Hello,

We lease welded aluminium pallets to food plants. From next year we want to make them close to those plants, in rented halls. For that we need a robot cell that MIG-welds pallets and has a two-station positioner, so that one person loads a pallet while the arm welds another. We plan 30 cells a year. The first three must be at work in eight months.

The pallet is 1,200 x 1,000 x 136 mm and weighs 20 kg. It arrives as a tacked frame of runners, blocks and end boards. The inner top boards, five rows 90 mm wide at 185 mm pitch, are dropped in between the runners by hand. Along the pallet they must sit within 2 mm of their place. Both faces are welded without handling the pallet again, at up to 350 A. Each station has to carry 500 kg with everything that holds the work, and the arm 10 kg at its wrist. Changing stations may take 5 s.

We can't dig pits or pour foundations. The cell gets a bay of 5 x 3.5 m, loaded from the aisle along its 3.5 m side, with cabinet, welding source and fence outside it, and it must stay under 3.5 t for the forklifts we can hire. A pallet should rest between 800 and 1,100 mm above the floor. The halls have 400 V three-phase and air at 0.6 MPa.

The cell must satisfy EN ISO 10218-2. If air or power fails, a pallet must stay held, whichever way up it is.

We can pay about 180,000 euros a cell. We expect you to use your own cutting, bending, welding, machining and paint shops, and the usual outside firms: foundries, forges, moulders, extruders, gear cutters, printers, platers, and makers of drives, pneumatics and bearings.

Kind regards

---

**1. What the pallet asks for**

Welding both faces means turning each pallet over. Loading during welding means two holding fixtures that change places. The load cases are 500 kg per station, 10 kg at a stretched arm, and 350 A that must return from a turning fixture.

**2. Two stations in a 3.5 m bay**

- Two fixed turners side by side, each 2.1 m over its drive and idler, need 4.2 m along the aisle. They don't fit.
- A wheel about a horizontal axis swings its fixtures 810 + 593 = 1,403 mm below that axis. Pallets would then be loaded at about 1.5 m.
- An H-frame about a vertical axis (E1) carries one fixture on each side, and each turns on its own horizontal trunnion (E2, E3). It sweeps a radius of about 1.54 m. I take this one.

The trunnions lie 810 mm from the index axis. A turning fixture reaches 593 mm with its pushers closed, which leaves 27 mm to the centre beam.

The beam is a welded box 178 mm deep. With 750 kg at each end, 870 mm out, its top plate sees 6.4 kN m / 0.168 m / 1,620 mm² = 24 MPa beside the middle hole.

**3. How high the pallet lies**

The trunnion axis is at 825 mm and the pallet rests at 954 mm. The rear fixture turns above the base deck, whose top is at 216 mm, and clears it by 16 mm. A higher axis would give more room, but the frame already has to be lifted over the open clamp arms at 1,140 mm.

**4. An arm on the front of its column**

Upright on the column's top, the arm's first axis would stand 2,280 mm from the index axis. Even with the shoulder at the wrist's height, the wrist would be 1,910 mm away from it above the far pallet corner, and the links give 770 + 1,005 = 1,775 mm. Moving the column in by 0.3 m would cure that, but would take half of the 0.6 m between it and the turning positioner.

Bolted to the column's front, the shoulder comes about 475 mm closer. With the torch upright, the wrist then needs up to about 1,620 mm, at the far corner of a pallet that is turned over. The price is that J1 has to lift the arm.

**5. Torque at each axis**

| Axis | Needed | Rated |
|---|---|---|
| J1 | about 940 N m stretched with 10 kg (estimate, to be tested) | 980 |
| J2 | less than J1, as its lever is 150 mm shorter | 980 |
| J3 | about 240 N m, from 15 kg at 0.5 m, 5 kg at 1.0 m and 10 kg at 1.2 m | 410 |
| J4 | 10 kg x 9.81 x 0.2 m = 20 N m, and up to 2 N m for the wrist itself | 40 |
| J5 | the same 22 N m | 22 |
| J6 | 10 kg x 9.81 x 0.112 m = 11 N m | 11 |
| E1 | ramps for about 1,500 kg m² | 1,960 |
| E2, E3 | 500 kg x 9.81 x 0.2 m = 981 N m | 1,070 |

J1 to J3 and the positioner get cycloidal reducers, whose main bearings also carry the links. The slim forearm and wrist get strain-wave units. J5 and J6 set the tool's limits: at 10 kg, its centre of mass within 0.2 m of the J5 axis and 112 mm of the J6 axis.

**6. Frames too large for our machines**

Base, column, turntable housing and H-frame are S235 plate and tube. Hiring a boring mill for 30 sets a year would work against the price. Instead, the mount plate, housing top and beam hub are machined loose, set true on ground packers, bolted, and then dowelled.

The trunnion pockets can shift 2 mm each way on their bolts. They are shimmed until a test bar passes both seats of a station.

**7. Holding a pallet that grows**

- The inner boards lie in nests with 1 mm of play. Seat and cheeks span 250 mm about the board's middle, on arms that reach inward from the risers. A nest only as long as its riser, 70 mm, would stand 20 mm beside that middle, so a loose board would tip.
- The end stops stand 1.5 mm off the work: 600 mm x 23e-6 x 105 K = 1.45 mm. Work that lies 0.5 mm off centre in its nests needs 1.95 mm at one end, so the stops and the low nests' outer cheeks must move out by 0.5 mm before release.
- Three side pushers of bore 40 pull 630 N to the end of their stroke and form the datum. The three opposite, of bore 32, pull 360 N and cannot shift them.
- Eighteen swing clamps per fixture hold the work down.

**8. 350 A past the bearings**

Weld current must not cross rolling bearings. It leaves through the idler shaft, a copper ring and two brushes of 25 x 40 mm: 350 A / 20 cm² = 17.5 A/cm². Phenolic laminate and glass-epoxy insulate both ends of each trunnion, and every pusher guide.

**9. Leads and hoses that turn**

At E1 the leads hang in a free loop in the base, with about 0.6 m straight on the axis. That is 180° / 0.6 m = 300°/m, for torsion-rated leads taken at 360°/m. The arm's harness loops inside the column in the same way, with only about 0.5 m straight, so it comes close to 360°/m if that part alone twists. A twist test must show that it lasts there, or J1's range be cut. Air and valve bus cross each trunnion through a rotary union in the idler shaft, so they never twist there.

**10. When air or power fails**

All nine motors have spring-applied brakes. Check valves at the valve terminal lock every cylinder, but with these alone a tube burnt through by spatter would free every clamp on its line. So each swing clamp carries a pilot-operated check valve on its own ports, which only the releasing air opens. It has a hand release, as the terminal's can't vent past it. A two-channel relay in the control cabinet, which is still to be designed, has to drop the drives, vent the supply and stop the welding source.

**Making, at 30 a year**

- Plate parts: laser or plasma cut, some bent, many welded, most painted or blackened. No dies.
- Arm foot in ductile iron; turret, lower arm, elbow, forearm and wrist in A356. All are sand cast with 1.5° draft and about 3 mm machining stock. Patterns pay at this number; die-casting tools would not.
- Shaped covers and caps of the arm: sintered PA12, since moulds don't pay.
- Hub, faceplates, motor flanges and idler parts: turned.
- J4 gears: hobbed and hardened C45.
- Insulators: machined laminate.

**Bought**

Servo motors, reducers, bearings, seals, belts, cylinders, valves, linear guides, rotary unions, brushes, plugs, feeder, torch and welding source.

**Assembly**

1. Weld the frames and mill the pocket seats. Set and dowel the loose seats.
2. Bolt the housing to the base and lower in the index gearhead with its motor. Bolt on the column, then lower the H-frame onto the gearhead.
3. Align the pockets, dowel them, and fit drives, idlers and brushes.
4. Tool each fixture on a bench, set its clamp screws on a pallet, and lower it onto its ledges.
5. Build the arm from foot to flange and hang it on two dowels in the mount plate.
6. Add the welding set and zero the axes by their pin holes.

For service, the index motor comes out through a hatch in the housing. The trunnion motors sit in open pockets.

**Check against the brief**

- Loading during welding: not met yet. The layout allows it, but the arc screen between the stations is still to be designed; the H-frame has the holes for it. While the stations change, the arm waits above them with its torch about 1.6 m above the floor, so the screen's height and the arm's waiting pose must be worked out together.
- Both faces welded: not met yet. The trunnions turn the pallet over, but the torch reaches its underside only beside the fixture's frame and through two windows of about 390 x 430 mm. They end 480 mm from the middle, and the middle runner meets the end boards from 510 mm on, so cross tubes, plate, rests and valve terminal must make way there, and so must the pushers' outriggers under the outer runners' joints. Between two rows the nests leave the torch 185 - 116 = 69 mm, so its way there must be worked out too.
- Boards within 2 mm: not shown yet. The plays alone take 1.7 mm, and the 0.3 mm left must cover the tolerances of board widths and nest places, which are still to be worked out. At its nest a board lies within 1.5 mm, from 1 mm of play there and 0.5 mm in the nests of the tacked frame. Laid askew it is further off at its ends, 175 mm from the middle of its 250 mm cheeks: 0.5 + 0.5 + 175/250 = 1.7 mm. Cheeks of 70 mm on the riser would allow 0.5 + 0.5 + 230/70 = 4.3 mm.
- 500 kg a station: to be tested. The trunnion drive holds it while its mass centre stays within 218 mm of the axis.
- 10 kg at the wrist: to be tested. J1 has only about 4% in hand, so its ramps must follow the pose.
- 350 A: brush heating to be tested.
- Station change in 5 s: 180/52 + 0.7 s of ramps = 4.2 s, to be tested.
- Bay of 5 x 3.5 m: met, 4.35 x 3.08 m with the positioner turning. Soft limits must keep the arm inside.
- No pits or foundations: met, one base on ten feet with threads for levelling screws. Each foot also has a hole for an M20 anchor; whether the rented floors may be drilled, and what they bear, is still to be asked of you.
- 3.5 t: about 3.1 t estimated, to be weighed.
- Pallet at 800 to 1,100 mm: met, 954 mm.
- 0.6 MPa: met, as the cylinders' pulls are reckoned at it: 0.6 MPa x 603 mm² = 360 N at bore 32. 400 V: met by the welding source; for the drives it depends on the cabinet.
- EN ISO 10218-2: not met yet while the arc screen and the cabinet are still to be designed, and to be tested after that.
- Holding on failure: to be tested for leaks. Each swing clamp locks its own air. The four small ones on the tooling plate alone pull 4 x 360 = 1,440 N on a pallet of 20 x 9.81 = 196 N, so over 80% of their pressure may leak away before it drops. How long that takes is to be tested.
- First cells in eight months: open until there is a schedule with the makers' delivery times and the three unfinished designs. The six casting patterns are the long item.
- 180,000 euros: not costed. Bought units, parts and shop hours must be priced before release. Loose seats, cut plate, sand castings and sintered covers serve it.

Weak spots: with its pushers open a fixture clears the deck by only 7 mm, so it turns with them closed. Of the nine axes only J2 and J3 have hard stops, so the soft limits that keep the arm in its bay must be safety-rated. Shimming takes many hours of hand work per cell.

The model that follows doesn't show the clear underside, the arc screen and the cabinet yet. All three hold up its release: the first decides whether the pallets come out as you need them, and the other two keep people safe. The end stops and low nests must also get their extra 0.5 mm by then.

design.py (build123d, millimetres) builds the pieces and their assembly, and ends with product, the parts list, where each made piece names the folder of its shop programs. Its other words: bodies: what moves as one, the first standing still; joins: how the copies of a body hold; joints: a tree, each at 0 in the pose drawn; stops: copies that meet at the end of a range; couples: gears, screws, belts and cables; cables: drawn only; order: each copy with the way it comes from, and how far; show: about six seconds of the product at work; beside: lies by the product; prop: only held or worked on; carries: the load of its use; yearly: how many are made in a year; spec: the ratings, loads, sizes and flows of such a product; drives: what moves each axis; tools: tool points with their payload. Part 1 of 6:

FILE: design.py
"""Two-station cell that MIG-welds aluminium pallets: an H-frame positioner and a wall-mounted six-axis arm on one base."""
import math
from bisect import bisect
from collections import defaultdict, namedtuple
from functools import cache
from itertools import accumulate

from build123d import *


X, Y, Z = Vector(1, 0, 0), Vector(0, 1, 0), Vector(0, 0, 1)
BOTH = (-1, 1)

# ---- Stock plate, screws and fits
T2, T3, T5, T6, T8, T10, T13, T19, T25, T32 = 1.9, 3.04, 4.76, 6.35, 7.94, 9.53, 12.7, 19.05, 25.4, 31.75
SKIM = 2  # comes off a plate or bar where it is faced
# The large weldments fit no machine, so their seats are machined loose and bolted on
SHIM_T, PACKER = 4, (13.5, 30, 2)  # each shim and packer under a seat is cut to the thickness and wedge that are gauged at its place
SEAT_T, SEAT_SINK, SEAT_DOWEL = T32 - 2 * SKIM, 13, (12, 30)  # a seat's dowel holes are drilled and reamed once it is set true and bolted down
PITCH = {3: 0.5, 4: 0.7, 5: 0.8, 6: 1, 8: 1.25, 10: 1.5, 12: 1.75, 16: 2, 20: 2.5}
CLEAR = {3: 3.4, 4: 4.5, 5: 5.5, 6: 6.6, 8: 9, 10: 11, 12: 13.5, 16: 17.5, 20: 22}
HEAD = {3: 5.5, 4: 7, 5: 8.5, 6: 10, 8: 13, 10: 16, 12: 18, 16: 24}
KEY = {3: 2.5, 4: 3, 5: 4, 6: 5, 8: 6, 10: 8, 12: 10, 16: 14}
WASHER = {8: (8.4, 16, 1.6), 10: (10.5, 20, 2), 16: (17, 30, 3)}  # ISO 7089
PLAY, WIDE_PLAY = 0.05, 0.16  # comes off every spigot; off those in large milled seats
TIGHT, RING_TIGHT = 0.03, 0.015  # comes off the hole of a pressed dowel; off the seat of a bearing ring, which shoulders also hold
O_CORD, O_GROOVE, SERVO_O_RING, REDUCER_O_RING = 2, (1.5, 2.7), 2.7, -5  # squeezed 25%; the groove's place on each pilot
GREASE_PLUG = (10, 8)  # DIN 906 M10 x 1
SEAL_LIP, SEAL_RIM = 0.6, 0.4  # a shaft seal is so much tight on its shaft and in its seat
LEAD = 0.5  # lead-in chamfer of seats and spigots
EDGE_BREAK = 0.4  # on the cut edges that hands meet, where a piece is too large to tumble
DRAFT, STOCK = 1.5, 3  # sand castings: degrees, and machining stock
SLOPE = math.tan(math.radians(DRAFT))


def grid(xs, ys):
    return [(x, y) for x in xs for y in ys]


def either(*sizes):
    """Each size to both sides."""
    return sorted({side * size for size in sizes for side in BOTH})


def ring(count, circle, first=0, step=None, about=(0, 0)):
    turns = [math.radians(first + k * (step or 360 / count)) for k in range(count)]
    return [(about[0] + circle / 2 * math.cos(t), about[1] + circle / 2 * math.sin(t)) for t in turns]


def facing(origin, normal=Z, x=None):
    """A plane; its x lies along X, or along Y where it faces X."""
    return Plane(origin, x_dir=x or (Y if abs(Vector(normal).X) > 0.9 else X), z_dir=normal)


# ---- Base: the index axis is the origin
BASE_W, BASE_L, BASE_H, BASE_MID = 1110, 3100, 190.5, 1260
BASE_WINDOW, BASE_WINDOW_AT = (184, 76, 8), 470
CROSS_BEAM, CROSS_BEAMS_AT = (101.6, BASE_H, 7.938), (-190, 210, 560, BASE_MID, 2160, 2700)
FOOT_W, FOOT_OUT, FOOT_IN, FOOT_GUSSET_H = 140, 72, 100, 115
FEET_AT = (-220, 305, 1165, 2090, 2740)
DECK_Z = T19 + BASE_H + T6
PAD_Z = T19 + BASE_H + T25  # the pads stand on the cross beams, through the deck
STAND_Z = PAD_Z + T19
PAD_RIM, PAD_GAP = 12, 1

# ---- Column
COLUMN_W, COLUMN_Y, COLUMN_TOP, COLUMN_DEPTH = 400, 2150, 2200, (460, 260)  # y of its front; depth at foot and top
COLUMN_H = COLUMN_TOP - T10 - STAND_Z
COLUMN_BACK = Vector(0, COLUMN_DEPTH[1] - COLUMN_DEPTH[0], COLUMN_H)
COLUMN_FOOT, COLUMN_FOOT_SHIFT = (520, 690), 300
COLUMN_BOLTS = grid(either(232), (-300, -100, 100, 310))
REAR_GUSSET, REAR_GUSSETS_AT = (165, 330), either(185, 0)
SIDE_GUSSET, SIDE_GUSSETS_AT = (55, 220), (100, 300)
MOUNT_PLATE, MOUNT_T = (350, 400), SEAT_T + PACKER[2]
MOUNT_BAR, MOUNT_ROW = (50.8, 390, T25), 160
MOUNT_BOLTS, MOUNT_DOWELS = grid(either(MOUNT_ROW), either(60, 175)), [(s * MOUNT_ROW, s * 118) for s in BOTH]
J1_Z = 1990
REGULATOR_AT, REGULATOR_SCREWS = (300, 520), grid(either(30), [0])
COLUMN_CLAMP_AT = (95, COLUMN_H - 130)
COLUMN_PORT, COLUMN_PORT_D = (92, 110), 100  # the arm's plugs pass through
J1_LOOP, J1_LOOP_UP = (90, 285), 40  # the arm's harness turns back inside the column: width of the loop, depth behind the sole, and its middle above J1
LOOP_PORT_D, MOUNT_PORT_D = 150, 162  # the loop's way through the column's front and the mount plate, under the arm's foot

# ---- Bought reducers and motors
# Motor flanges are standard, as are the 8 x 25 and 11 x 30 shafts of the wrist's motors; the large motors are ordered with the shaft that their input gear takes
Reducer = namedtuple("Reducer", "d pilot flange back length circle screw bolts out out_circle out_screw out_count bore offset seat pin")
RV200C = Reducer(347, 280, 30, 18, 84, 316, 12, (10, 45, 30), 230, 160, 12, 8, 90, 140, 84, 0)
RV110E = Reducer(244, 208, 25, 12, 73, 226, 10, (12, 15), 170, 140, 12, 6, 40, 0, 47, 16)
RV100C = Reducer(250, 210, 25, 10, 68, 233, 10, (8, 22.5), 170, 130, 12, 6, 66, 120, 70, 0)
RV40E = Reducer(190, 160, 18, 10, 50, 175, 8, (12, 15), 130, 100, 10, 6, 36, 0, 34, 10)
RATIOS = {"RV200C": 250, "RV110E": 161, "J2 RV110E": 129, "RV100C": 150, "RV40E": 121}  # J2 has the trunnions' size of reducer, but a quicker ratio
PIN_DEPTH = 16  # of the three drive pins in a carrier
# The pins stand in three radial slots, which centre the driven piece and share its torque wherever the carrier's holes lie; the pilot only guides it on
PIN_SLOT_RUN, PILOT_ROOM = 1, 0.2  # a slot is so much longer than wide, and the pilot's seat so much larger
Servo = namedtuple("Servo", "frame pilot circle screw lip shaft reach stack brake encoder")
SERVO_3000 = Servo(180, 114.3, 200, 12, 18, 35, 55, 165, 55, 35)
SERVO_2000 = Servo(130, 110, 145, 8, 12, 22, 50, 160, 45, 32)
SERVO_1800 = Servo(130, 110, 145, 8, 12, 22, 50, 109, 38, 32)
SERVO_SLIM = Servo(100, 95, 115, 8, 10, 19, 40, 125, 30, 27)
SERVO_200 = Servo(60, 50, 70, 4, 7, 11, 30, 66, 28, 18)
SERVO_100 = Servo(40, 30, 46, 4, 5.3, 8, 25, 62, 26, 18)
WAVE17_D, WAVE17_FLANGE, WAVE17_L, WAVE17_PILOT, WAVE17_HUB, WAVE17_BACK, WAVE17_SHOULDER = 79, 10, 24, 63, 48, 5, 12
WAVE17_BOLTS, WAVE17_OUT = ring(6, 71), ring(6, 27)
WAVE32_CASE, WAVE32_D, WAVE32_L, WAVE32_SPIGOT, WAVE32_SHAFT, WAVE32_BORE = 104, 132, 47, 80, 45, 36
WAVE32_BOLTS, WAVE32_OUT = ring(8, 90, 22.5), ring(16, 118, 11.25)
WAVE17_O_RING, WAVE32_O_RING = -2.5, 10
SMALL_BEARING, WRIST_BEARING, IDLER_BEARING = (8, 16, 5, 10.6), (25, 37, 7, 28.8), (60, 110, 34, 99)  # bore, outside, width, where the rings part
END_ROOM, J6_END_ROOM = 0.5, 0.15  # the second bearing of the J4 shaft and of the wrist, and that of the J6 shaft, stands so far off its shoulder and takes no thrust


def case_bolts(reducer):
    return ring(reducer.bolts[0], reducer.circle, *reducer.bolts[1:])


def output_bolts(reducer):
    return ring(reducer.out_count, reducer.out_circle)


def drive_pins(reducer):
    return ring(3, reducer.out_circle, 30)


def motor_bolts(servo, about=(0, 0)):
    return ring(2 if servo is SERVO_100 else 4, servo.circle, 45, about=about)


# ---- H-frame
AXIS_Z, STATION_Y = 825, 810
BOX, SIDE_X, SIDE_L, SIDE_BEND = 177.8, 975, 1000, 10
BEAM_L, BEAM_W, BEAM_FLARE, BEAM_INSIDE, DIAPHRAGM_X = 2 * (SIDE_X - BOX), 380, 85, 350, 165
HAND_HOLE, HAND_HOLES_AT, MIDDLE_HOLE = 165, either(300, 600), 210
SIDE_WINDOWS, WINDOW_H, WINDOW_CORNER, WINDOW_LAND = ((-262, 94), (0, 170), (262, 94)), 76, 6, 7
RAIL_HOLES, SCREEN_HOLES, RIB_HOLE = grid(either(372, 448), either(38)), grid(either(39, 67), (-35, -73)), (225, -90)
HUB_D, HUB_H, HUB_SPIGOT, HUB_TOP, RECESS = 330, 30, 220, 45, 3
HUB_FLANGE, HUB_BOLTS, HUB_DOWELS = HUB_H - PACKER[2], ring(12, 280, 15), ring(2, 280)
HUB_EARTH, ARCH_EARTH, PLATE_EARTH = (25, 61), (-170, 70), (-88, 30)  # earth screws of H-frame, base and arm
POCKET_H = 260
END_FLANGE, END_BOLTS, END_GUSSET, END_GUSSETS_AT = (BOX, POCKET_H + 2 * T13), grid(either(60, 0), either(117)), (110, 50), either(30)
END_WINDOW, END_WINDOW_AT, END_DOWELS, END_DOWEL_DEPTH = (64, 110, 26), 38, [(-76, -130), (76, 130)], 16
END_T, END_HOLE, END_SHIM = T25 - SKIM, 20, (176, 50)  # each pocket shifts 2 each way on its bolts
INDEX_PIN, TRUNNION_PIN, INDEX_PIN_D = (-300, 0), (-105, 105), 10 + TIGHT  # at an axis's zero a pin passes through both of its links
WEB_X, WEB_TIP, WEB_CORNER = 872, 150, 26
WEB_ROOT = STATION_Y - SIDE_L / 2 - 2 * T25
WEB_HOLDING = grid((160, 230), either(100))  # holes behind the brace by which a web is held on the mill
BRACE_TOE, BRACE_SLOT, BRACE_SLOT_AT = Vector(134, 0, -SKIM), (120, 66), 14
BRACE = Vector(WEB_ROOT, 0, -90) - BRACE_TOE

# ---- Turntable housing
HOUSING_FOOT = (800, 510)
HOUSING_BOLTS = grid(either(370, 185, 0), either(222)) + grid(either(370), [0])
HOUSING_L, HOUSING_W, HOUSING_TOE, HOUSING_RIBS_AT = 640, 300, 245, either(105)
HOUSING_TOP = (700, 390)
INDEX_Z = AXIS_Z - BOX / 2 - HUB_H + RECESS - RV200C.length
HOUSING_H = INDEX_Z - SEAT_T - PACKER[2] - STAND_Z
HOUSING_BAR = (HOUSING_L / 2 - HOUSING_RIBS_AT[1] - T13 / 2, T32, T25)  # under the rim of the top, from rib to end wall
HOUSING_BARS_AT, HOUSING_BAR_BOLTS = grid(either((HOUSING_L - HOUSING_BAR[0]) / 2), either(HOUSING_W / 2 + T13 + T32 / 2)), grid(either(80), [0])
HOUSING_WINDOW, HOUSING_WINDOW_Z, HOUSING_WINDOWS_AT = (150, 170, 12), 150, either(215)
MOTOR_PIT, ARCH = (424, 190), (200, 328)  # the leads of the H-frame rise from the pit; the index motor is lowered into it, turned round and drawn out through the arch
HATCH, HATCH_SCREWS = (260, 336), grid(either(115), (40, 170, 300))
POWER_D, SIGNAL_D, EARTH_D, RETURN_D, HOSE_D = 11, 6, 4, 16, 8
POWER_LEADS, SIGNAL_LEADS = ("E2 power", "E3 power", "E1 power"), ("E2 bus", "E3 bus", "dump valve", "E1 encoder", "base earth", "H frame earth", "E2 encoder", "E3 encoder")
TRUNK = {**{lead: (at, POWER_D) for lead, at in zip(POWER_LEADS, ring(3, 15, 210))},
         **{lead: (at, EARTH_D if "earth" in lead else SIGNAL_D) for lead, at in zip(SIGNAL_LEADS, ring(8, 36))}}  # each lead's place in the bundle, and its diameter
TRUNK_BORES = [size for lead, size in TRUNK.items() if lead not in ("E1 power", "base earth")]
GLANDS, GLAND_SCREWS = {"Trunk gland": ((-40, 96), TRUNK_BORES), "Motor gland": ((0, 158), [((0, 0), POWER_D)])}, grid(either(35), [0])  # place, and a bore for each lead
POWER_PLUG, SIGNAL_PLUG, BATTERY_CASE, HATCH_HOLE = (46, 100), (26, 70), (26, 26, 64), 50  # sizes M40 and M23; all pass the holes in the hatch
INDEX_LOOP, INDEX_LOOP_Z, INDEX_PORT_D = 200, 45, 80  # the leads hang from the hub into the base, and turn up to a gland on the housing's floor: width, lowest point, hole
INDEX_LEADS = {"return": ((9, 9.5), RETURN_D), "power": ((6.5, -5.5), POWER_D), "air": ((17.5, -3), HOSE_D), "bus": ((12, -14), SIGNAL_D), "encoder": ((4.5, -17.5), SIGNAL_D),
               "earth": ((0, -12), EARTH_D)}  # each lead's place on the side of the bundle to which it leaves, and its diameter
INDEX_BORES, INDEX_GLAND_SCREWS = [((x, y), d) for (out, y), d in INDEX_LEADS.values() for x in either(out)], grid(either(55), [0])

# ---- Trunnions: z runs inboard from the web's outer face
MOTOR_FLANGE, ELBOW_FLANGE = (254, 22, 180, 8), (190, 18, 150, 0)  # outside, rim thickness, boss, counterbore
OUTPUT_Z = RV110E.length - RV110E.flange
INSULATOR_T, INSULATOR_D, INSULATING_RING, BUSH, BUSH_HOLE = 6, 184, (96, 171, 3), (12.4, 15), 15.5
CLAMP_RINGS = {RV110E: (104, 162), RV40E: (80, 120)}  # they spread the pull of the output screws over laminate and aluminium
FACEPLATE_D, FACEPLATE_T, FACEPLATE_L, FACEPLATE_SINK, FACEPLATE_COLLAR, TRUNNION_BORE = 380, 26, 48, 24, 192, 25
FACE_Z = OUTPUT_Z + INSULATOR_T + FACEPLATE_L
LEDGE_L, LEDGE_W, LEDGE_H, LEDGE_SINK = 300, 76.2 - SKIM, 50.8 - SKIM, 14.2
LEDGE_SCREWS, LEDGE_BOLTS, LEDGE_DOWELS, DOWEL = grid(either(97, 135), [-38]), either(65, 115), either(40), (10, 40)
LEDGE_PIN, LEDGE_PINS, LEDGE_PIN_OUT = (16, 35), grid(either(116), [-20]), 17  # they place the ledge on the faceplate and carry its torque
IDLER_BEARING_Z, IDLER_FLOAT = -16, 3  # the bearing slides this far each way, for the weldments' tolerance and heat
SLEEVE_D, SLEEVE_BORE, SLEEVE_LIP = 122, 102, 2.5  # two laminate cups insulate the bearing from its housing
SLEEVE_L = IDLER_BEARING[2] / 2 + IDLER_FLOAT + SLEEVE_LIP
IDLER_FLANGE, IDLER_SEAT, IDLER_BOLTS = (190, IDLER_FLOAT + SLEEVE_LIP - IDLER_BEARING_Z), 140, ring(4, 165, 45)
RETAINER_Z, RETAINER_BORE = -IDLER_FLANGE[1] - T3, 114
SLIP_RING_D, SLIP_RING_Z, SLIP_RING_W, SLIP_RING_WALL, SLIP_RING_BOLTS = 100, -86, 46, 10, ring(4, 43, 45)
BRUSH, BRUSH_BACK, BRUSH_Z, BRUSHES_AT, BRUSH_SPRING = (25, 40), 86, -83, either(15.5), (18, 1.6, 30)  # 350 A on 20 cm2
BRUSH_GUIDE, GUIDE_CORNER = (BRUSH_BACK + 20, BRUSH[0] + 0.2, BRUSH[1] + 0.2), 7.5
SPRING_SEAT, BRAID_HOLE, BRAID_Z = BRUSH_SPRING[0] + 1, 13, BRUSH_Z + BRUSH[1] / 2
HOLDER_X, HOLDER, HOLDER_SCREWS, HOLDER_SINK = 54, (76.2, 96), grid([70], either(38)), 14
LID_SCREWS, LID_TERMINALS = grid((88, 116), either(39)), grid([100], either(26, 0))
WELD_LUG, BRAID_LUG, EARTH_LUG = (8, 20, 4, 17, 42), (6, 12, 2.5, 9, 30), (4, 9, 1.2, 6, 22)  # screw, width and thickness of the palm, barrel, length
FACEPLATE_STRAP, PLATE_STRAP = (50, 98), (632, 95)  # the ends of the fixture's earth strap
UNION, UNION_SEAT, UNION_SCREW_Z = (30, 64), 64.5, -34  # a rotary union with a slip ring lies in the idler shaft, and brings air and bus to the fixture
UNION_Z = SLIP_RING_Z + SLIP_RING_WALL + UNION_SEAT
UNION_STEM, UNION_END, UNION_FLATS = (23, 70), -112, (19, 20)  # diameter and length; its outer end; width and length of its flats
UNION_COLLAR = (26, 6)  # the bearing that keeps the stem in the body against the air's thrust
TORQUE_ARM, TORQUE_ARM_TIP, TORQUE_ARM_SCREWS = (92, 36), 10, grid([70], either(9))
TORQUE_FORK, TORQUE_RELIEF = (30, UNION_FLATS[0] + 0.5, 7), (32, 6)  # the gap round the stem; reach and thickness of the thin end, over the slip ring's screws

# ---- Fixture: origin on the trunnion axis, x along it
FRAME_L, FRAME_W, FRAME_Z = 1380, 630, -25
FRAME_TUBE, FRAME_CHANNEL = (50.8, 101.6, 4.76), (101.6, 50.8, T6)
FRAME_TOP = FRAME_Z + FRAME_TUBE[1]
TABLE_Z = FRAME_TOP + T13
CHANNEL_Y = FRAME_W / 2 - FRAME_CHANNEL[1]
OPENING_Y = CHANNEL_Y - FRAME_TUBE[0]
CROSS_TUBES_AT = (65, 505)
CHANNEL_HOLES_AT = either(230, 320)
FRAME_WINDOW, FRAME_WINDOW_Y = (72, 48, 8), 250
FRAME_PORT_D, FRAME_PORT_Z = 32, 41
EAR_W, EAR_T, EAR_SLOT, EAR_GUSSET, EAR_GUSSETS_AT = 76, T25 - SKIM, (28, 56), (70, 52), either(90)
EAR_SHIM, EAR_SHIM_AT = (64, 120), 85
PALLET_L, PALLET_W, PALLET_H, BOARD_W, BOARD_T, BOARD_PITCH, BLOCK, BLOCK_LEDGE = 1200, 1000, 136, 90, 20, 185, 100, 10
GUIDE_H, RAIL, CARRIAGE, RAIL_Y, CARRIAGE_Y = 27, (42, 120, 15), (80, 73), 480, 468  # wide rail WE27
RAIL_SCREWS, RAIL_SINK, CARRIAGE_SCREWS = grid(either(12), either(30)), 5.3, grid(either(35), either(20))
PALLET_Z = 129
RAIL_Z = PALLET_Z - T25 - GUIDE_H
RAIL_SEAT, RAIL_GROOVE, CYLINDER_ARM = (152, 130, 14), 2, 25  # it carries the rail in a groove, and the cylinder on an arm so wide
RAIL_ROOM = 0.5  # the rail is pushed against one wall of its groove as it is screwed down; the other wall stands so far off
RAIL_SEAT_Z = RAIL_Z + RAIL_GROOVE - RAIL_SEAT[2]
RAIL_SEAT_SCREWS, RAIL_SEAT_PINS = ([(s * k * 60, RAIL_Y + s * 50) for s in BOTH] for k in BOTH)
COLLAR_BUSH, COLLAR = (10.4, 13, 17), (24, 2)  # with glass-epoxy pins and a laminate shim it insulates a rail seat from the frame
OUTRIGGER_W, OUTRIGGER_ROOT, OUTRIGGER_TIP, OUTRIGGER_Z, OUTRIGGERS_AT = 200, 325, 560, RAIL_SEAT_Z - SHIM_T, either(525, 0)
SLIDE_BRAID, OUTRIGGER_BRAID = (-64, 455), (70, 345)  # the ends of a slide's earth braid
SLIDE, SLIDE_SINK, JAW, JAWS_AT, PUSH_STROKE = (176, 145), 9.4, (75, 66), either(42), 10
JAW_PLATE_W, JAW_ARCH = 108, (56, 34, 10)
SPARE_STROKE = WASHER[8][2]  # stroke that a cylinder has left when it meets the work
# Runners, blocks and end boards come tacked as one frame; the inner top boards drop in between its runners, and the nests hold them within 1.2 at their ends
NEST_PLAY, GROWTH = 1, 1.5  # the work grows outward from its middle, so much at the last riser and at its ends: 105 K of weld heat
FRAME_ROOM = 0.5  # the inner cheeks of the low nests stand so far off the end boards, so that a short frame drops in and a cooled pallet lifts out
SLIDE_Y = PALLET_W / 2 + JAW[0] - SLIDE[1] / 2
PUSH_BODY, PUSH_L, PUSH_Y, PUSH_Z, LINK_Y = 56, 95, 480, 28, 520
PUSH_X = (OUTRIGGER_W + PUSH_BODY) / 2 + 4
PUSH_BORE, DATUM_BORE = 32, 40  # the datum side's cylinders are the stronger, so that the others cannot press them off the end of their stroke
PUSH_PITCH = {PUSH_BORE: 32.5, DATUM_BORE: 38}  # ISO 15552
PUSH_SCREWS = {size: grid(either(pitch / 2), either(pitch / 2)) for size, pitch in PUSH_PITCH.items()}
PUSH_FLANGE_SCREWS = grid(either(PUSH_PITCH[PUSH_BORE] / 2), [RAIL_SEAT_Z + RAIL_SEAT[2] / 2 - PUSH_Z])
HOSE_WAY, ROW_Y = (302, 22), 280
NEST, NEST_SEAT, NEST_CORNER, NEST_SINK, NEST_SCREWS = (116, 69.85, 47.625), PALLET_Z - TABLE_Z, 7, 15.7, grid(either(32), [0])
NEST_ARM = (250, (PALLET_W - BLOCK) / 4 - ROW_Y, 14)  # seat and cheeks of an inner board: length, the board's middle seen from the riser, and height with the floor
LOW_NEST, LOW_SEAT = (*NEST[:2], 44.45), NEST_SEAT - SHIM_T
RISER, RISER_WINDOW, RISER_WINDOW_Z = (101.6, 63.5, 4.76), 44, 70
RISER_H = PALLET_H - BOARD_T - SHIM_T
CHEEK_LEAD, LOCATOR_PIN, LOCATOR_PIN_DEPTH, LOCATOR_DOWELS = 3, 12, 14, grid(either(22), [0])
NEST_DOWELS = [tuple(s * (side / 2 - RISER[2] - LOCATOR_PIN / 2 - 0.3) for side in RISER[:2]) for s in BOTH]  # in two corners of the riser, which they place too
REST, REST_SLOT, REST_TOE, REST_CHEEK = (127, 160, 47.625), BLOCK + 1, 50, 68  # under the middle runner: width, length and height
RESTS_AT = ((-548, -1), (REST[1] / 2 - REST_TOE, 1), (548, 1))  # x of its screws; the way that its toe points
RISERS_AT = grid([k * BOARD_PITCH + NEST_PLAY / 2 * ((k > 0) - (k < 0)) for k in range(-2, 3)], either(ROW_Y))  # set outward, so that the play lies where the work grows
LOCATORS_AT = grid(either(3 * BOARD_PITCH), either(ROW_Y))
TALL_CLAMPS = ((-2.5, -1), (-1.5, 0), (0.5, -1), (1.5, 0), (2.5, 1))  # place in board pitches; the side that its arm points to, 0 for both
POST, POST_H, POST_SCREWS = 63.5, 68, [(-25, -25), (25, 25)]
TALL_BLOCK, TALL_BARREL, TALL_L, SWING_STROKE = 42, 58, 96, 16
BAR_REACH, BAR_H, BAR_TIP, BAR_LIFT = 110, 20, 11, 8
PRESSURE_SCREW, PRESSURE_HEAD, LOCK_NUT_H = (8, 30), (13, 5.3), 6.8  # ISO 4017 and 4032; its head presses on the middle of a board
TALL_ROD = PALLET_Z + PALLET_H + BAR_LIFT - TABLE_Z - POST_H
TALL_PORTS, TALL_PORT_Z, CLAMP_VALVE = either(12), 20, (44, 26, 16)
LOW_BODY, LOW_L, LOW_ROD, LOW_SCREWS = 44, 70, 14, [(-16, -16), (16, 16)]
FINGER, ROD_SQUARE = (80, 26), (12.7, 3)  # a square on each clamp rod drives its arm
LOW_X, LOW_Y = 642, 178
BRIDGE, BRIDGE_FOOT, BRIDGE_BEND, BRIDGE_HOLE, BRIDGE_SCREWS = (84, 56), 22, 3.2, 26, grid(either(55), [0])
BRIDGE_H = PALLET_Z + BOARD_T - LOW_ROD + T3 - TABLE_Z
CORNER_W, CORNER_Y, CORNER_Z = 50, PALLET_W / 2 - BLOCK - BLOCK_LEDGE + LOW_ROD + LOW_L, PALLET_Z + 52
STOP_BASE, STOP_SCREWS = (152, JAW[0]), grid(either(62), [0])
STOP_X = (PALLET_L + JAW[0]) / 2 + GROWTH
VALVES, VALVES_X, VALVE_SCREWS = (70, 200, 55), 585, grid([0], either(92))

# ---- Arm: each link has z along it, x to the front and y along the hinge
SHOULDER_H, SHOULDER_X, LOWER_L, FORE_L, FLANGE_L = 465, 150, 770, 1005, 88
POSE = (125, -59, -3, 0, -3, 0)
RANGES = ((-180, 180), (-105, 155), (-163, 150), (-270, 270), (-145, 145), (-360, 360))
ZERO_PIN = (4 + TIGHT, 5)  # at a joint's zero a gauge with two pins drops into a hole in each of its links
Buffer = namedtuple("Buffer", "radius d length screw")
J2_BUFFER, J3_BUFFER, OVERTRAVEL = Buffer(160, 32, 30, 12), Buffer(122, 24, 22, 8), 2  # they meet a lug of the lower arm so many degrees past the range
J2_LUG = (12, 14)  # angle from the arm, and half width
J2_STOP_LEAD = OVERTRAVEL + math.degrees(math.asin((J2_LUG[1] + J2_BUFFER.d / 2) / J2_BUFFER.radius))
J2_BUFFERS_AT = [ring(1, 2 * J2_BUFFER.radius, 90 - end - J2_LUG[0] - side * J2_STOP_LEAD)[0] for side, end in zip(BOTH, RANGES[1])]
J3_LUG = (180 + sum(RANGES[2]) / 2, J3_BUFFER.radius * math.sin(math.radians(180 - (RANGES[2][1] - RANGES[2][0]) / 2 - OVERTRAVEL)) - J3_BUFFER.d / 2)
SOLE, SOLE_T, SOLE_SEAT, SOLE_PITCH = 296, 28, 25, 122
SOLE_BOLTS = grid(either(SOLE_PITCH), either(SOLE_PITCH))
SOLE_DOWELS = [(-85, -130), (85, 130)]  # the arm is hung on them, by a round hole and a slot
J1_STOP_HOLES = grid([-163], either(25))  # blanked; they take a stop block where a site needs less than the whole range
FOOT_R, FOOT_BORE_R, FOOT_DECK, FOOT_CEILING = 142, 130, 120, 98
PLUG_BOX_X, PLUG_BOX_FRONT, PLUG_BOX_H, PLUG_Z, NECK_H = -275, -178, 168, 86, 157
CLIP_HOLES = grid([-248], either(107, 36)) + grid([-214], either(119))
PLUG_PLATE, PLUG_WINDOW, PLUG_PLATE_SCREWS = (264, 136, 8), (210, 96), grid(either(120, 40), either(59))
PLUGS_AT, PLUG_L, PLUG_CUTOUT, PLUG_SCREWS = either(54), 88, (35, 66, 3), grid(either(16), either(41.5))  # heavy connector, size 10 B
BOARD, BOARD_HOLES, BOARD_PLUG, SPACER_L = (56, 88, 1.6), grid(either(23), either(39)), 32, 10
HOLDER_PEGS, PEG_D = grid(either(8.5), [22]), 3.2  # of the cell's holder
TURRET_Z = FOOT_DECK + RV100C.length
TURRET_TOP = TURRET_Z + RV100C.seat
CHEEK, CHEEK_R, DECK_EDGE, MOTOR_PAD = 45, 140, 52, (156, 198)
CHEEK_SIDES = {1: CHEEK + 4, -1: CHEEK - 2}
PINION_WELL, WELL_WALL = 50, 12  # bore for the J1 input gear, and the boss that closes it
LIFTING_BOSS, CHEEK_RIB, CHEEK_RIB_AT = (34, 8), (18, 34), ring(1, 2 * (CHEEK_R - 3), 146, about=(SHOULDER_X, SHOULDER_H))[0]
GUARD, GUARD_AT, GUARD_TAB, GUARD_BEND, GUARD_SCREWS = (37, 181, 90), (-37, 448), (28, 34), 3.2, grid([-38], (156, 173))  # width, height and reach; x and z of its corner
TURRET_PORTS = {"arm": (-15, 312, -1), "motors": (108, 296, 1)}  # x, z and side of the cable ports
HARNESS_GUIDE, HARNESS_GUIDE_ARC, HARNESS_GUIDE_SINK = (145, 200, 35), (172, 214), 14  # radii from J2 and height; it lifts the harness over the buffer
HARNESS_GUIDE_SCREWS = [ring(1, circle, 208)[0] for circle in (320, 370)]
HARNESS_D = 23  # braided sleeve round the harness's loop at J2
J1_BUNDLE_D, J1_BUNDLE_X = 30, J1_LOOP[0] / 2 - J1_LOOP_UP  # the harness with the leads of J1 and J2 beside it, and its middle
FOOT_FLOOR, FOOT_CLAMP_AT = 14, (-170, 0)
GEAR_CHAMBER, TUBE_SEAL, TURRET_GREASE = 44, (80, 100, 10), grid(either(40), [-76])
TURRET_HOLDING = grid([-126], either(22))  # holes by which it is held on the router
TURRET_COVER_SCREWS = [(-98, -66), (98, -66), (-45, -116), (45, -116)]
J2_CASE_Y = -CHEEK - MOTOR_FLANGE[1]
ELBOW_Y, ELBOW_LEFT, ELBOW_R, ELBOW_BACK, ELBOW_NOSE = -86, 90, 106, -108, 135
J3_CASE_Y = ELBOW_Y - ELBOW_FLANGE[1]
ARM_PARTING, HUB_FLOOR, HUB_PAD, CAP_RIM, CAP_DEPTH, CAP_SCREWS, GAP = -160, 22, 24, 32, 20, ring(2, 50, 90), 3
ARM_HUBS = ((0, CHEEK_R, -CHEEK - GAP, J2_CASE_Y, RV110E), (LOWER_L, ELBOW_R + 1, ELBOW_Y - GAP, J3_CASE_Y, RV40E))
ARM_ROWS = [(70, -96, 96, 112, 178, 4), (150, -90, 90, 104, 194, 4), (260, -70, 70, 104, 216, 4), (420, -60, 60, 110, 228, 4), (580, -60, 60, 114, 226, 4),
            (660, -70, 70, 116, 208, 4), (725, -76, 76, 120, 184, 4)]
ARM_CORE_ROWS = [(140, -80, 80, 114, 183, 4), (190, -74, 74, 113, 193, 4), (260, -61, 61, 113, 207, 4), (420, -51, 51, 119, 219, 4), (560, -51, 51, 123, 217, 4), (660, -58, 58, 125, 202, 4)]
ARM_PORT_D, ARM_PORTS_AT, ARM_PORT_FACES = 46, (235, 575), (-104, -114)
POSTS_AT, POST_SEAT, DRESS_POST, POST_STUD = (115, 445), -232, (22.225, 140), 14
DRESS_D = 46
ELBOW_ROWS = [(-116, -78, 78, -98, 90, 2.8, 0), (-60, -82, 81, -105, 102, 3.6, 0), (0, -84, 83, -108, 108, 4.2, 0), (55, -84, 83, -103, 103, 3.3, 0), (105, -84, 83, -91, 91, 2.3, 0),
              (143, -83, 83, -83, 83, 2.05, 0)]
REAR_ROWS = [(0, -77, 77, -97, 89, 2.8, 0), (45, -74, 74, -98, 72, 2.9, -15), (90, -64, 64, -98, 40, 3.4, -34), (134, -52, 52, -98, 10, 4.5, -46)]
REAR_SCREWS = [(-30, -66), (-30, 66), (76, 0)]
REAR_WELL_LIP = 55  # above this height the two side wells are open outward, so that their wall ends 2 thick
ELBOW_COVER_H, ELBOW_COVER_SCREWS = 62, ring(4, 184, 45)
ELBOW_PORT, ELBOW_PORT_D, REAR_PORT = (42, 0), 32, (4, -52)  # harness holes in the back wall and in the rear cover
REAR_COLLAR, REAR_SLOT = (38, 48, 63, 78), 24  # the cover's port has a rounded collar, and is open to the rim so that the cover lifts off the harness
HARNESS_PLUG, HARNESS_PLUG_AT, HARNESS_WAY, HARNESS_H, HARNESS_SCREWS = (32, 30), (21, -37.5), Vector(14, 25).normalized(), 50, grid(either(21), [0])
FEEDER_SEAT, FEEDER_BOSSES = 111, grid((-25, 55), either(45))
FEEDER, FEEDER_AT, FEEDER_SCREWS = (190, 250, 150), (88, -10), grid(either(85), either(137))
BRACKET_OUTLINE = [(-45, -160), (188, -160), (188, 130), (120, 265), (30, 330), (-45, 330)]
J4_OFFSET, J4_PINION, J4_WHEEL, J4_MODULE, J4_GEAR_Z, J4_GEAR_W, BACKLASH = 58, 29, 87, 1, 98, 12, 0.08
J4_SHAFT_D, PINION_HUB, PINION_BORE, COUPLING, COUPLING_Z, COUPLING_SCREWS = 12.7, (19, 10), 10, (23, 40), 10, grid([0], (10, 30))
PINION_Z, PINION_W, FLAT_L = J4_GEAR_Z - 1, J4_GEAR_W + 2, 8
PINION_L, PINION_SCREW_Z = PINION_W + PINION_HUB[1], PINION_Z + PINION_W + PINION_HUB[1] / 2
J4_FLATS = ((SERVO_200.shaft, ELBOW_BACK + COUPLING_Z + 26), (PINION_BORE, PINION_SCREW_Z - FLAT_L / 2))
J4_RING_D, J4_RING_SPIGOT, J4_RING_BACK, J4_CASE_Z, J4_RING_BOLTS, J4_RING_SINK = 166, 136, 128, 140, ring(8, 151, 22.5), 6
FORE_Z = J4_CASE_Z + WAVE32_L
J4_DOWEL, J4_DOWEL_AT = (4, 12), ring(1, 151, 180)
GEAR_WALL, J4_SHAFT_SEAL, CABLE_TUBE_SEAL = (84, 94), (12, 18, 5), (32, 42, 7)  # a wall with two seals shuts the J4 gears in their grease
SEAL_TRACK, SEAL_CONE, SEAL_SHOULDER = GEAR_WALL[0], (11.2, 2.8), 14  # a cone on the shaft opens the lip; the hole behind the seal's seat
J4_GREASE = (facing((-32, ELBOW_LEFT, 107), Y), facing((95, 0, PINION_SCREW_Z), X))  # a driver reaches the pinion's set screw through the second
CABLE_TUBE, CABLE_TUBE_FLANGE, CABLE_TUBE_SCREWS, CABLE_TUBE_O_RING = (25, 32), (72, 4), ring(4, 63, 45), 49
FORE_FLANGE, TUBE_R, TUBE_BORE_R = 12, 47, 38
FORK_START, FORK_W, FORK_R, FORK_GAP, FORK_ROOT = 610, 64, 48, 45, 885
BAY, BAY_Z = (54, 130), 766
WRIST_MOTORS = {5: (-1, 204), 6: (1, 276)}  # side of the forearm and centre distance of the belt
MOTOR_PLATE, MOTOR_PLATE_HOLE, MOTOR_PLATE_SCREWS = (82, 48, 4), SERVO_100.pilot + 0.4, grid(either(34), either(14))
MOTOR_STEP_W, MOTOR_SINK = 42, T13 - T5  # a step on the plate sets the motor so deep that its shaft ends under the cover
FORK_COVER_H, FORK_COVER_SCREWS = 22, grid(either(31), [640]) + grid(either(40), (690, BAY_Z, 845, 900, 955))
FORK_COVER_HOLE = 4.8  # ISO 273 coarse, for the scatter of so long a print
PULLEY_TEETH, PULLEY_D, PULLEY_Y, BELT_W, BELT_T = 32, 29.8, 68, 6, 1.2  # 3M belt
WRIST_W, WRIST_R, WRIST_NOSE, J5_OUTPUT, WRIST_WALL = 43, 44, 52, 39, 8
JOURNAL_SPIGOT, JOURNAL_BOLTS, JOURNAL_Y, WRIST_BEARING_Y, CAP_SEAT = 40, ring(4, 49, 45), 29, 52, 60
J6_SHAFT_D, J6_SHAFT_END = SMALL_BEARING[0] + 0.006, PULLEY_Y + 13  # ground to k5
J6_COLLAR = (JOURNAL_Y + SMALL_BEARING[2], PULLEY_Y - SMALL_BEARING[2])
J6_FLATS = grid([SMALL_BEARING[0]], (JOURNAL_Y - 10, PULLEY_Y + 0.5))
J6_SHAFT_SEAL, JOURNAL_O_RING, WRIST_GREASE = (10, 14, 3), 39, grid([0], either(14))  # they shut the mitre gears in their grease
MITRE_TEETH, MITRE_MODULE, MITRE_TOE = 20, 1.25, 9
GEAR_SPACER = (8 + TIGHT, 11.5, WRIST_NOSE - WAVE17_BACK - JOURNAL_Y)
TOOL_D, TOOL_RECESS, TOOL_BOLTS, TOOL_PIN = 68, (50, 6), ring(8, 58, 22.5), (29, 0)  # tool face: 50 recess, 8 x M4 on 58, pin 4
TORCH_PIN = (11, 0)
WELDER, WELDER_AT = (300, 620, 450), (-350, 3700)


# ---- Features that many pieces share; each works in the open BuildPart
def bore(on, points, d, depth):
    """Flat-bottomed holes into the plane's back."""
    with Locations(on), Locations(*points):
        Cylinder(d / 2, depth, align=(Align.CENTER, Align.CENTER, Align.MAX), mode=Mode.SUBTRACT)


def clear(on, points, screw, depth, sink=0):
    """Clearance holes, counterbored by sink."""
    bore(on, points, CLEAR[screw], depth)
    if sink:
        bore(on, points, HEAD[screw] + 1.5, sink)


def tap(on, points, screw, depth):
    """Blind tapped holes, drilled three pitches deeper."""
    bore(on, points, screw, depth)
    bore(on, points, round(screw - PITCH[screw] + 0.01, 1), depth + 3 * PITCH[screw])


def seat(on, d, depth, at=(0, 0), above=0):
    """A bored seat with its lead-in; above clears the stock that stands over the plane."""
    bore(on.offset(above), [at], d, depth + above)
    if not above:
        with Locations(on), Locations(at):
            Cone(d / 2 - LEAD, d / 2 + LEAD, 2 * LEAD, align=(Align.CENTER, Align.CENTER, Align.MAX), mode=Mode.SUBTRACT)


def pin_slots(on, points, pin, depth):
    """Close slots for pins of that diameter, which point at the plane's origin."""
    with BuildSketch(on) as slots:
        for x, y in points:
            with Locations((x, y)):
                SlotCenterToCenter(PIN_SLOT_RUN, pin + PLAY, math.degrees(math.atan2(y, x)))
    extrude(slots.sketch, -depth, mode=Mode.SUBTRACT)


def grease_ports(on, points, depth):
    """One to fill and one to vent."""
    bore(on, points, GREASE_PLUG[0], GREASE_PLUG[1] + 2)
    bore(on, points, GREASE_PLUG[0] - 1, depth)


def zero_hole(point, side=X):
    """One of the two holes that mark a joint's zero."""
    bore(facing(point, side).offset(STOCK), ORIGIN, ZERO_PIN[0], ZERO_PIN[1] + STOCK)


def boss(on, points, d, height):
    with Locations(on), Locations(*points):
        Cylinder(d / 2, height, align=(Align.CENTER, Align.CENTER, Align.MIN))


def block(size, at=(0, 0, 0), corner=0, mode=Mode.ADD):
    """A block that stands on the point at."""
    with BuildSketch(facing(at)) as plan:
        RectangleRounded(size[0], size[1], corner) if corner else Rectangle(size[0], size[1])
    extrude(plan.sketch, size[2], mode=mode)


def break_edges(plate, sides=(1,)):
    """Chamfers the openings that a plate has so far on both faces, and its outline on the upper (1) or lower (-1) one."""
    faces = dict(zip(BOTH, plate.faces().filter_by(Plane.XY).sort_by(Axis.Z)))
    wires = [wire for face in faces.values() for wire in face.inner_wires()] + [faces[side].outer_wire() for side in sides]
    chamfer([edge for wire in wires for edge in wire.edges()], EDGE_BREAK)


def outline(points, on=Plane.XY, radius=0, broken=(), lead=LEAD):
    """A polygon as a sketch; a third number rounds that corner, and the corners listed in broken get the lead-in."""
    flat = [p[:2] for p in points]
    turning = sum(a[0] * b[1] - b[0] * a[1] for a, b in zip(flat, flat[1:] + flat[:1]))
    with BuildSketch(on) as shape:
        Polygon(*(flat if turning > 0 else flat[::-1]), align=None)
        for k, point in enumerate(points):
            corner = shape.vertices().sort_by_distance((*point[:2], 0))[0]
            if k in broken:
                chamfer(corner, lead)
            elif len(point) > 2 or radius:
                fillet(corner, point[2] if len(point) > 2 else radius)
    return shape.sketch


def turn(points, broken=(), on=Plane.XY, mode=Mode.ADD, lead=LEAD):
    """Revolves a profile of (radius, height) about the plane's normal."""
    half = Plane(on.origin, x_dir=on.x_dir, z_dir=-on.y_dir)
    revolve(outline(points, half, broken=broken, lead=lead), Axis(on.origin, on.z_dir), mode=mode)


def drafted(sketch, height, edge=0):
    """A sketch drawn up with draft, its far edge rounded."""
    with BuildPart() as lump:
        extrude(sketch, height, taper=DRAFT)
        if edge:
            way = Axis((0, 0, 0), sketch.faces()[0].normal_at())
            fillet(lump.faces().sort_by(way)[-1].edges(), edge)
    return lump.part

def roof(on, low, high, reach=400):
    """Trims a casting's two ends along the plane's x, with draft from the parting at its y = 0."""
    lean = reach * SLOPE
    ends = [(low, 0), (low + lean, -reach), (high - lean, -reach), (high, 0), (high - lean, reach), (low + lean, reach)]
    extrude(outline(ends, on), 1200, both=True, mode=Mode.INTERSECT)


def level(z):
    return Plane.XY.offset(z)


def under(z):
    return facing((0, 0, z), -Z)


def beside(y, z=0, x=0):
    """The face of a link at y, looking outward; its y is the link's z on the right side and -z on the left."""
    return facing((x, y, z), Y if y > 0 else -Y)


ORIGIN = [(0, 0)]


# ---- Sculpted bodies, lofted through rows
def section(x, y0, y1, z0, z1, n, mid, slope, side):
    """The outline across X at x: y0 to y1 wide at height mid, z0 to z1 high. n: 2 an ellipse, 3 full, 6 nearly square; (above, below) if they differ. Both halves lean in from mid by slope, the draft."""
    y, half, edges = (y0 + y1) / 2, (y1 - y0) / 2, []
    for high, power in zip((z1 - mid, z0 - mid), n if isinstance(n, tuple) else (n, n)):
        if abs(high) < 1e-6:
            edges.append(Edge.make_line((x, y1, mid), (x, y0, mid)))
            continue
        lean = min(slope * abs(high), 0.6 * half)
        turns = [k * math.pi / 400 for k in range(401)]
        rise = [abs(math.sin(t)) ** (2 / power) if 0 < k < 400 else 0 for k, t in enumerate(turns)]
        fine = [Vector(x, y + (half - lean * r) * math.copysign(abs(math.cos(t)) ** (2 / power), math.cos(t)), mid + high * r) for t, r in zip(turns, rise)]
        run = [0, *accumulate((b - a).length for a, b in zip(fine, fine[1:]))]
        spots = [(bisect(run, s := run[-1] * k / 12) - 1, s) for k in range(1, 12)]
        points = [fine[0], *(fine[i] + (fine[i + 1] - fine[i]) * ((s - run[i]) / (run[i + 1] - run[i])) for i, s in spots), fine[-1]]
        ways = [Vector(0, -lean, way * high).normalized() * (run[-1] / 12) for way in (1, -1)]
        edges.append(Edge.make_spline(points, ways, parameters=list(range(13)), scale=False))
    return Wire([edges[side < 0], Edge.make_line((x, y0, mid), (x, y1, mid))] if side else edges)


def rounded(s, depth, how):
    """Rows that close the end s over depth: a "dome", a barrel about "y" or "z" (which narrows at its tip, for draft), or "flat" with an edge of that radius."""
    x, y0, y1, z0, z1, n, mid = s
    y, out = (y0 + y1) / 2, []
    for f in (0.12, 0.2, 0.3, 0.4, 0.5, 0.6, 0.7, 0.8, 0.87, 0.93, 0.97, 0.99, 1):
        fy, fz = {"dome": (f, f), "y": (1, f), "z": (f, 1 - (1 - f) ** 4 * 1.3), "flat": (1, 1)}[how]
        edge = abs(depth) * (1 - f) * (how == "flat")
        out.append((x + depth * (1 - math.sqrt(1 - f * f)), y + (y0 - y) * fy + edge, y + (y1 - y) * fy - edge, mid + (z0 - mid) * fz + edge, mid + (z1 - mid) * fz - edge, n, mid))
    return out


def even(rows):
    """Rows at even steps, on curves that pass through the given ones and never overshoot them: a loft through uneven sections bulges."""
    flat = [(*r[:5], *(r[5] if isinstance(r[5], tuple) else (r[5], r[5])), r[6]) for r in rows]
    steps = [math.hypot(b[0] - a[0], max(abs(v - u) for u, v in zip(a[1:5], b[1:5]))) for a, b in zip(flat, flat[1:])]
    rates = [[(v - u) / h for u, v in zip(a, b)] for a, b, h in zip(flat, flat[1:], steps)]
    slopes = [rates[0], *([2 * p * q / (p + q) if p * q > 0 else 0 for p, q in zip(a, b)] for a, b in zip(rates, rates[1:])), rates[-1]]
    out, count = [], min(max(round(sum(steps) / 15), 20), 40)
    for i in range(count):
        s, k = i * sum(steps) / (count - 1), 0
        while k < len(steps) - 1 and s > steps[k]:
            s, k = s - steps[k], k + 1
        t, h = s / steps[k], steps[k]
        r = [(1 + 2 * t) * (1 - t) ** 2 * a + t * (1 - t) ** 2 * h * p + t * t * (3 - 2 * t) * b + t * t * (t - 1) * h * q for a, b, p, q in zip(flat[k], flat[k + 1], slopes[k], slopes[k + 1])]
        out.append((*r[:5], (r[5], r[6]), r[7]))
    return out


def laid(rows, wall, start, end, past):
    rows = [(*r[:5], r[5] if len(r) > 5 else 2.5, r[6] if len(r) > 6 else (r[3] + r[4]) / 2) for r in rows]
    if wall:
        slope = lambda k, i: (rows[min(k + 1, len(rows) - 1)][i] - rows[max(k - 1, 0)][i]) / (rows[min(k + 1, len(rows) - 1)][0] - rows[max(k - 1, 0)][0])
        rows = [(r[0], *(r[i] + wall * math.hypot(1, slope(k, i)) * (1 if i % 2 else -1) for i in range(1, 5)), *r[5:]) for k, r in enumerate(rows)]
    for way, how in ((1, start), (-1, end)):
        first, rest = (rows[0], rows[1:]) if way > 0 else (rows[-1], rows[-2::-1])
        first = (first[0] + way * (wall if how else -past * bool(wall)), *first[1:])
        rows = ((rounded(first, way * max(how[0] - wall, 1), how[1]) if how else [first]) + rest)[::way]
    return even(rows)


def body(rows, wall=0.0, start=None, end=None, side=0, past=1.0, draft=1.5, at=Plane.XY):
    """A smooth solid along X through rows (x, y0, y1, z0, z1, n, mid); n and mid may be left off; mid = z0 (a flat bottom) is for solid bodies with square or dome ends only.
    start, end: (depth, "dome", "y", "z" or "flat") closes that end inside the first or last x, round or with an edge radius, and the next row lies further in than depth; None cuts it square and leaves it open.
    With wall: the room inside, which runs past an open end. side: 1 or -1 gives only what lies above or below mid; a room then reaches 1 past it, so that a half shell is the one less the other. at: where X, Y and Z lie."""
    rows = [(*r[:6], r[6] - side * bool(wall)) for r in laid(rows, wall, start, end, past)]
    near = [(rows[max(k - 1, 0)], rows[min(k + 1, len(rows) - 1)]) for k in range(len(rows))]
    steep = [min(math.hypot(1, max(abs(b[1] - a[1]), abs(b[2] - a[2])) / (b[0] - a[0])), 4) for a, b in near]
    return Solid.make_loft([at * section(*r, math.tan(math.radians(draft)) * s, side) for r, s in zip(rows, steep)])


# ---- Shapes that several pieces share
def gusset(size, nose=15, lean=0):
    with BuildPart() as plate:
        extrude(outline([(0, 0), (size[0], 0), (size[0], nose), (nose + lean, size[1]), (lean, size[1])]), T13 / 2, both=True)
    return plate.part


def shim(size, at, screw, screws, dowel, dowels):
    with BuildPart() as plate:
        block((*size[:2], SHIM_T), (*at, 0))
        clear(level(SHIM_T), screws, screw, SHIM_T)
        clear(level(SHIM_T), dowels, dowel, SHIM_T)
    return plate.part


def make_packer():
    return make_ring(*PACKER)


def box_tube(section, length):
    width, height, wall = section
    with BuildPart() as tube:
        with BuildSketch():
            RectangleRounded(width, height, 2 * wall)
            RectangleRounded(width - 2 * wall, height - 2 * wall, wall, mode=Mode.SUBTRACT)
        extrude(amount=length)
    return tube.part


# ---- Base
def make_base_side():
    with BuildPart() as side:  # two lengths to a side, for the laser's table
        with BuildSketch():
            Rectangle(BASE_L / 2, BASE_H, align=(Align.MIN, Align.CENTER))
            with Locations((BASE_WINDOW_AT, 0)):
                RectangleRounded(*BASE_WINDOW, mode=Mode.SUBTRACT)
        extrude(amount=T13)
        break_edges(side, BOTH)
    return side.part


def make_base_end():
    with BuildPart() as end:
        with BuildSketch():
            Rectangle(BASE_W - 2 * T13, BASE_H)
            RectangleRounded(*BASE_WINDOW, mode=Mode.SUBTRACT)
        extrude(amount=T13)
        break_edges(end, BOTH)
    return end.part


def make_cross_beam():
    with BuildPart() as beam:
        add(box_tube(CROSS_BEAM, BASE_W - 2 * T13))
        bore(facing((0, -BASE_H / 2, BASE_W / 2 - T13), -Y), ORIGIN, 9, CROSS_BEAM[2])  # vent
    return beam.part


def deck(foot, y, longer=0):
    rim = 2 * (PAD_RIM + PAD_GAP)
    with BuildPart() as plate:
        block((BASE_W, BASE_L / 2, T6))
        block((foot[0] + rim, foot[1] + rim + longer, T6), (0, y + longer / 2, 0), 10 + PAD_GAP, Mode.SUBTRACT)
        break_edges(plate)
    return plate.part


def make_deck():
    return deck(HOUSING_FOOT, BASE_L / 4 - BASE_MID)


def make_column_deck():
    return deck(COLUMN_FOOT, COLUMN_Y + COLUMN_FOOT_SHIFT - BASE_MID - BASE_L / 4, longer=30)


def make_base_foot():
    half = FOOT_W / 2
    with BuildPart() as foot:
        extrude(outline([(-FOOT_IN, -half), (FOOT_OUT + 16, -half, 15), (FOOT_OUT + 16, half, 15), (-FOOT_IN, half)]), T19)
        clear(level(T19), [(FOOT_OUT - 18, -24)], 20, T19)  # anchor
        bore(level(T19), [(FOOT_OUT - 36, 24)], 20, T19)  # levelling screw
    return foot.part


def make_foot_gusset():
    return gusset((FOOT_OUT, FOOT_GUSSET_H))


def pad(foot, bolts):
    with BuildPart() as plate:
        block((foot[0] + 2 * PAD_RIM, foot[1] + 2 * PAD_RIM, T25), corner=10)
        break_edges(plate, BOTH)
        bore(level(T25), bolts, 16, T25)
    return plate.part


def motor_pit():
    """The pit, and the hole by which the leads of the H-frame go down into the base."""
    with BuildSketch() as pit, Locations(((MOTOR_PIT[0] - MOTOR_PIT[1]) / 2, 0)):
        SlotOverall(*MOTOR_PIT)
    extrude(pit.sketch, T25, mode=Mode.SUBTRACT)
    bore(level(T25), [(-INDEX_LOOP, 0)], INDEX_PORT_D, T25)


def make_housing_pad():
    with BuildPart() as plate:
        add(pad(HOUSING_FOOT, HOUSING_BOLTS))
        motor_pit()
    return plate.part


def make_column_pad():
    return pad(COLUMN_FOOT, COLUMN_BOLTS)


# ---- Column
def make_column_foot():
    with BuildPart() as foot:
        block((*COLUMN_FOOT, T19), corner=10)
        break_edges(foot)
        clear(level(T19), COLUMN_BOLTS, 16, T19)
    return foot.part


def make_column_front():
    mount = facing((0, J1_Z - STAND_Z, T10))
    with BuildPart() as wall:
        block((COLUMN_W, COLUMN_H, T10), (0, COLUMN_H / 2, 0))
        bore(mount, [(0, J1_LOOP_UP)], LOOP_PORT_D, T10)
        break_edges(wall)
        clear(mount, MOUNT_BOLTS, 12, T10)
        bore(mount, MOUNT_DOWELS, SEAT_DOWEL[0] - TIGHT, T10)
    return wall.part


def make_column_back():
    with BuildPart() as wall:
        block((COLUMN_W, COLUMN_BACK.length, T10), (0, COLUMN_BACK.length / 2, 0))
        bore(level(T10), [(-COLUMN_PORT[0], COLUMN_PORT[1])], COLUMN_PORT_D, T10)
        break_edges(wall)
    return wall.part


def make_column_side():
    with BuildPart() as wall:
        extrude(outline([(T10, 0), (COLUMN_DEPTH[0], 0), (COLUMN_DEPTH[1], COLUMN_H), (T10, COLUMN_H)]), T10)
        bore(facing((*REGULATOR_AT, T10)), REGULATOR_SCREWS, 6, T10)
        bore(level(T10), [COLUMN_CLAMP_AT], 8, T10)
    return wall.part


def make_column_cap():
    with BuildPart() as cap:
        block((COLUMN_W, COLUMN_DEPTH[1], T10))
        bore(level(T10), ORIGIN, COLUMN_PORT_D, T10)
        break_edges(cap)
    return cap.part


def make_rear_gusset():
    return gusset(REAR_GUSSET, 30, REAR_GUSSET[1] * COLUMN_BACK.Y / COLUMN_H)


def make_side_gusset():
    return gusset(SIDE_GUSSET)


def make_mount_bar():
    with BuildPart() as bar:  # inside the column, in the corner of front and side
        block(MOUNT_BAR, ((COLUMN_W - MOUNT_BAR[0]) / 2 - T10, 0, 0))
        bore(level(T25), [p for p in MOUNT_BOLTS if p[0] > 0], 12, T25)
        clear(level(T25), MOUNT_DOWELS[1:], SEAT_DOWEL[0], T25)
    return bar.part


def make_mount_plate():
    face = level(SEAT_T)
    with BuildPart() as plate:
        block((*MOUNT_PLATE, SEAT_T), corner=10)
        bore(face, [(0, J1_LOOP_UP)], MOUNT_PORT_D, SEAT_T)
        break_edges(plate)
        clear(face, MOUNT_BOLTS, 12, SEAT_T, SEAT_SINK)
        bore(face, MOUNT_DOWELS, SEAT_DOWEL[0] - TIGHT, SEAT_T)
        bore(face, SOLE_BOLTS, 16, SEAT_T)
        bore(facing((0, 0, SEAT_T), Z, -Y), SOLE_DOWELS, DOWEL[0] - TIGHT, SEAT_T)
    return plate.part


# ---- Turntable housing
def make_housing_foot():
    with BuildPart() as foot:
        block((*HOUSING_FOOT, T19), corner=10)
        clear(level(T19), HOUSING_BOLTS, 16, T19)
        motor_pit()
        bore(facing((-INDEX_LOOP, 0, T19)), INDEX_GLAND_SCREWS, 6, T19)
    return foot.part


def make_housing_wall():
    with BuildPart() as wall:
        with BuildSketch():
            Rectangle(HOUSING_L, HOUSING_H, align=(Align.CENTER, Align.MIN))
            with Locations(*grid(HOUSING_WINDOWS_AT, [HOUSING_WINDOW_Z])):
                RectangleRounded(*HOUSING_WINDOW, mode=Mode.SUBTRACT)
        extrude(amount=T13)
    return wall.part


def housing_section():
    top = HOUSING_TOP[1] / 2 - 10
    return outline([(-HOUSING_TOE, 0), (HOUSING_TOE, 0), (HOUSING_TOE, 22), (top, HOUSING_H), (-top, HOUSING_H), (-HOUSING_TOE, 22)])


def make_housing_arch():
    with BuildPart() as wall:
        extrude(housing_section(), T13)
        block((ARCH[0], 2 * ARCH[1], T13), corner=20, mode=Mode.SUBTRACT)
        bore(level(T13), HATCH_SCREWS, 8, T13)
        bore(level(T13), [ARCH_EARTH], EARTH_LUG[0], T13)
    return wall.part


def make_service_hatch():
    places = [at for at, _ in GLANDS.values()]
    with BuildPart() as hatch:
        block((*HATCH, T6), (0, HOUSING_H / 2, 0), 8)
        clear(level(T6), HATCH_SCREWS, 8, T6)
        bore(level(T6), places, HATCH_HOLE, T6)
        bore(level(T6), spread(places, GLAND_SCREWS), 6, T6)
    return hatch.part


def make_housing_end():
    with BuildPart() as wall:
        extrude(housing_section(), T13)
        block((*HOUSING_WINDOW[:2], T13), (0, HOUSING_WINDOW_Z, 0), HOUSING_WINDOW[2], Mode.SUBTRACT)
        bore(facing((0, HOUSING_WINDOW_Z, T13)), window_screws(*HOUSING_WINDOW[:2]), 5, T13)
    return wall.part


def make_housing_rib():
    return gusset((HOUSING_TOE - HOUSING_W / 2 - T13, HOUSING_H), 22)


def housing_top_outline(opening):
    with BuildSketch() as shape:
        RectangleRounded(*HOUSING_TOP, 20)
        Circle(opening / 2, mode=Mode.SUBTRACT)
        with Locations((RV200C.offset + 35, 0)):
            RectangleRounded(280, SERVO_3000.frame + 10, 15, mode=Mode.SUBTRACT)  # the motor is lowered through it
    return shape.sketch


def make_housing_bar():
    with BuildPart() as bar:
        block(HOUSING_BAR)
        bore(level(T25), HOUSING_BAR_BOLTS, 12, T25)
        bore(level(T25), ORIGIN, SEAT_DOWEL[0] - TIGHT, T25)
    return bar.part
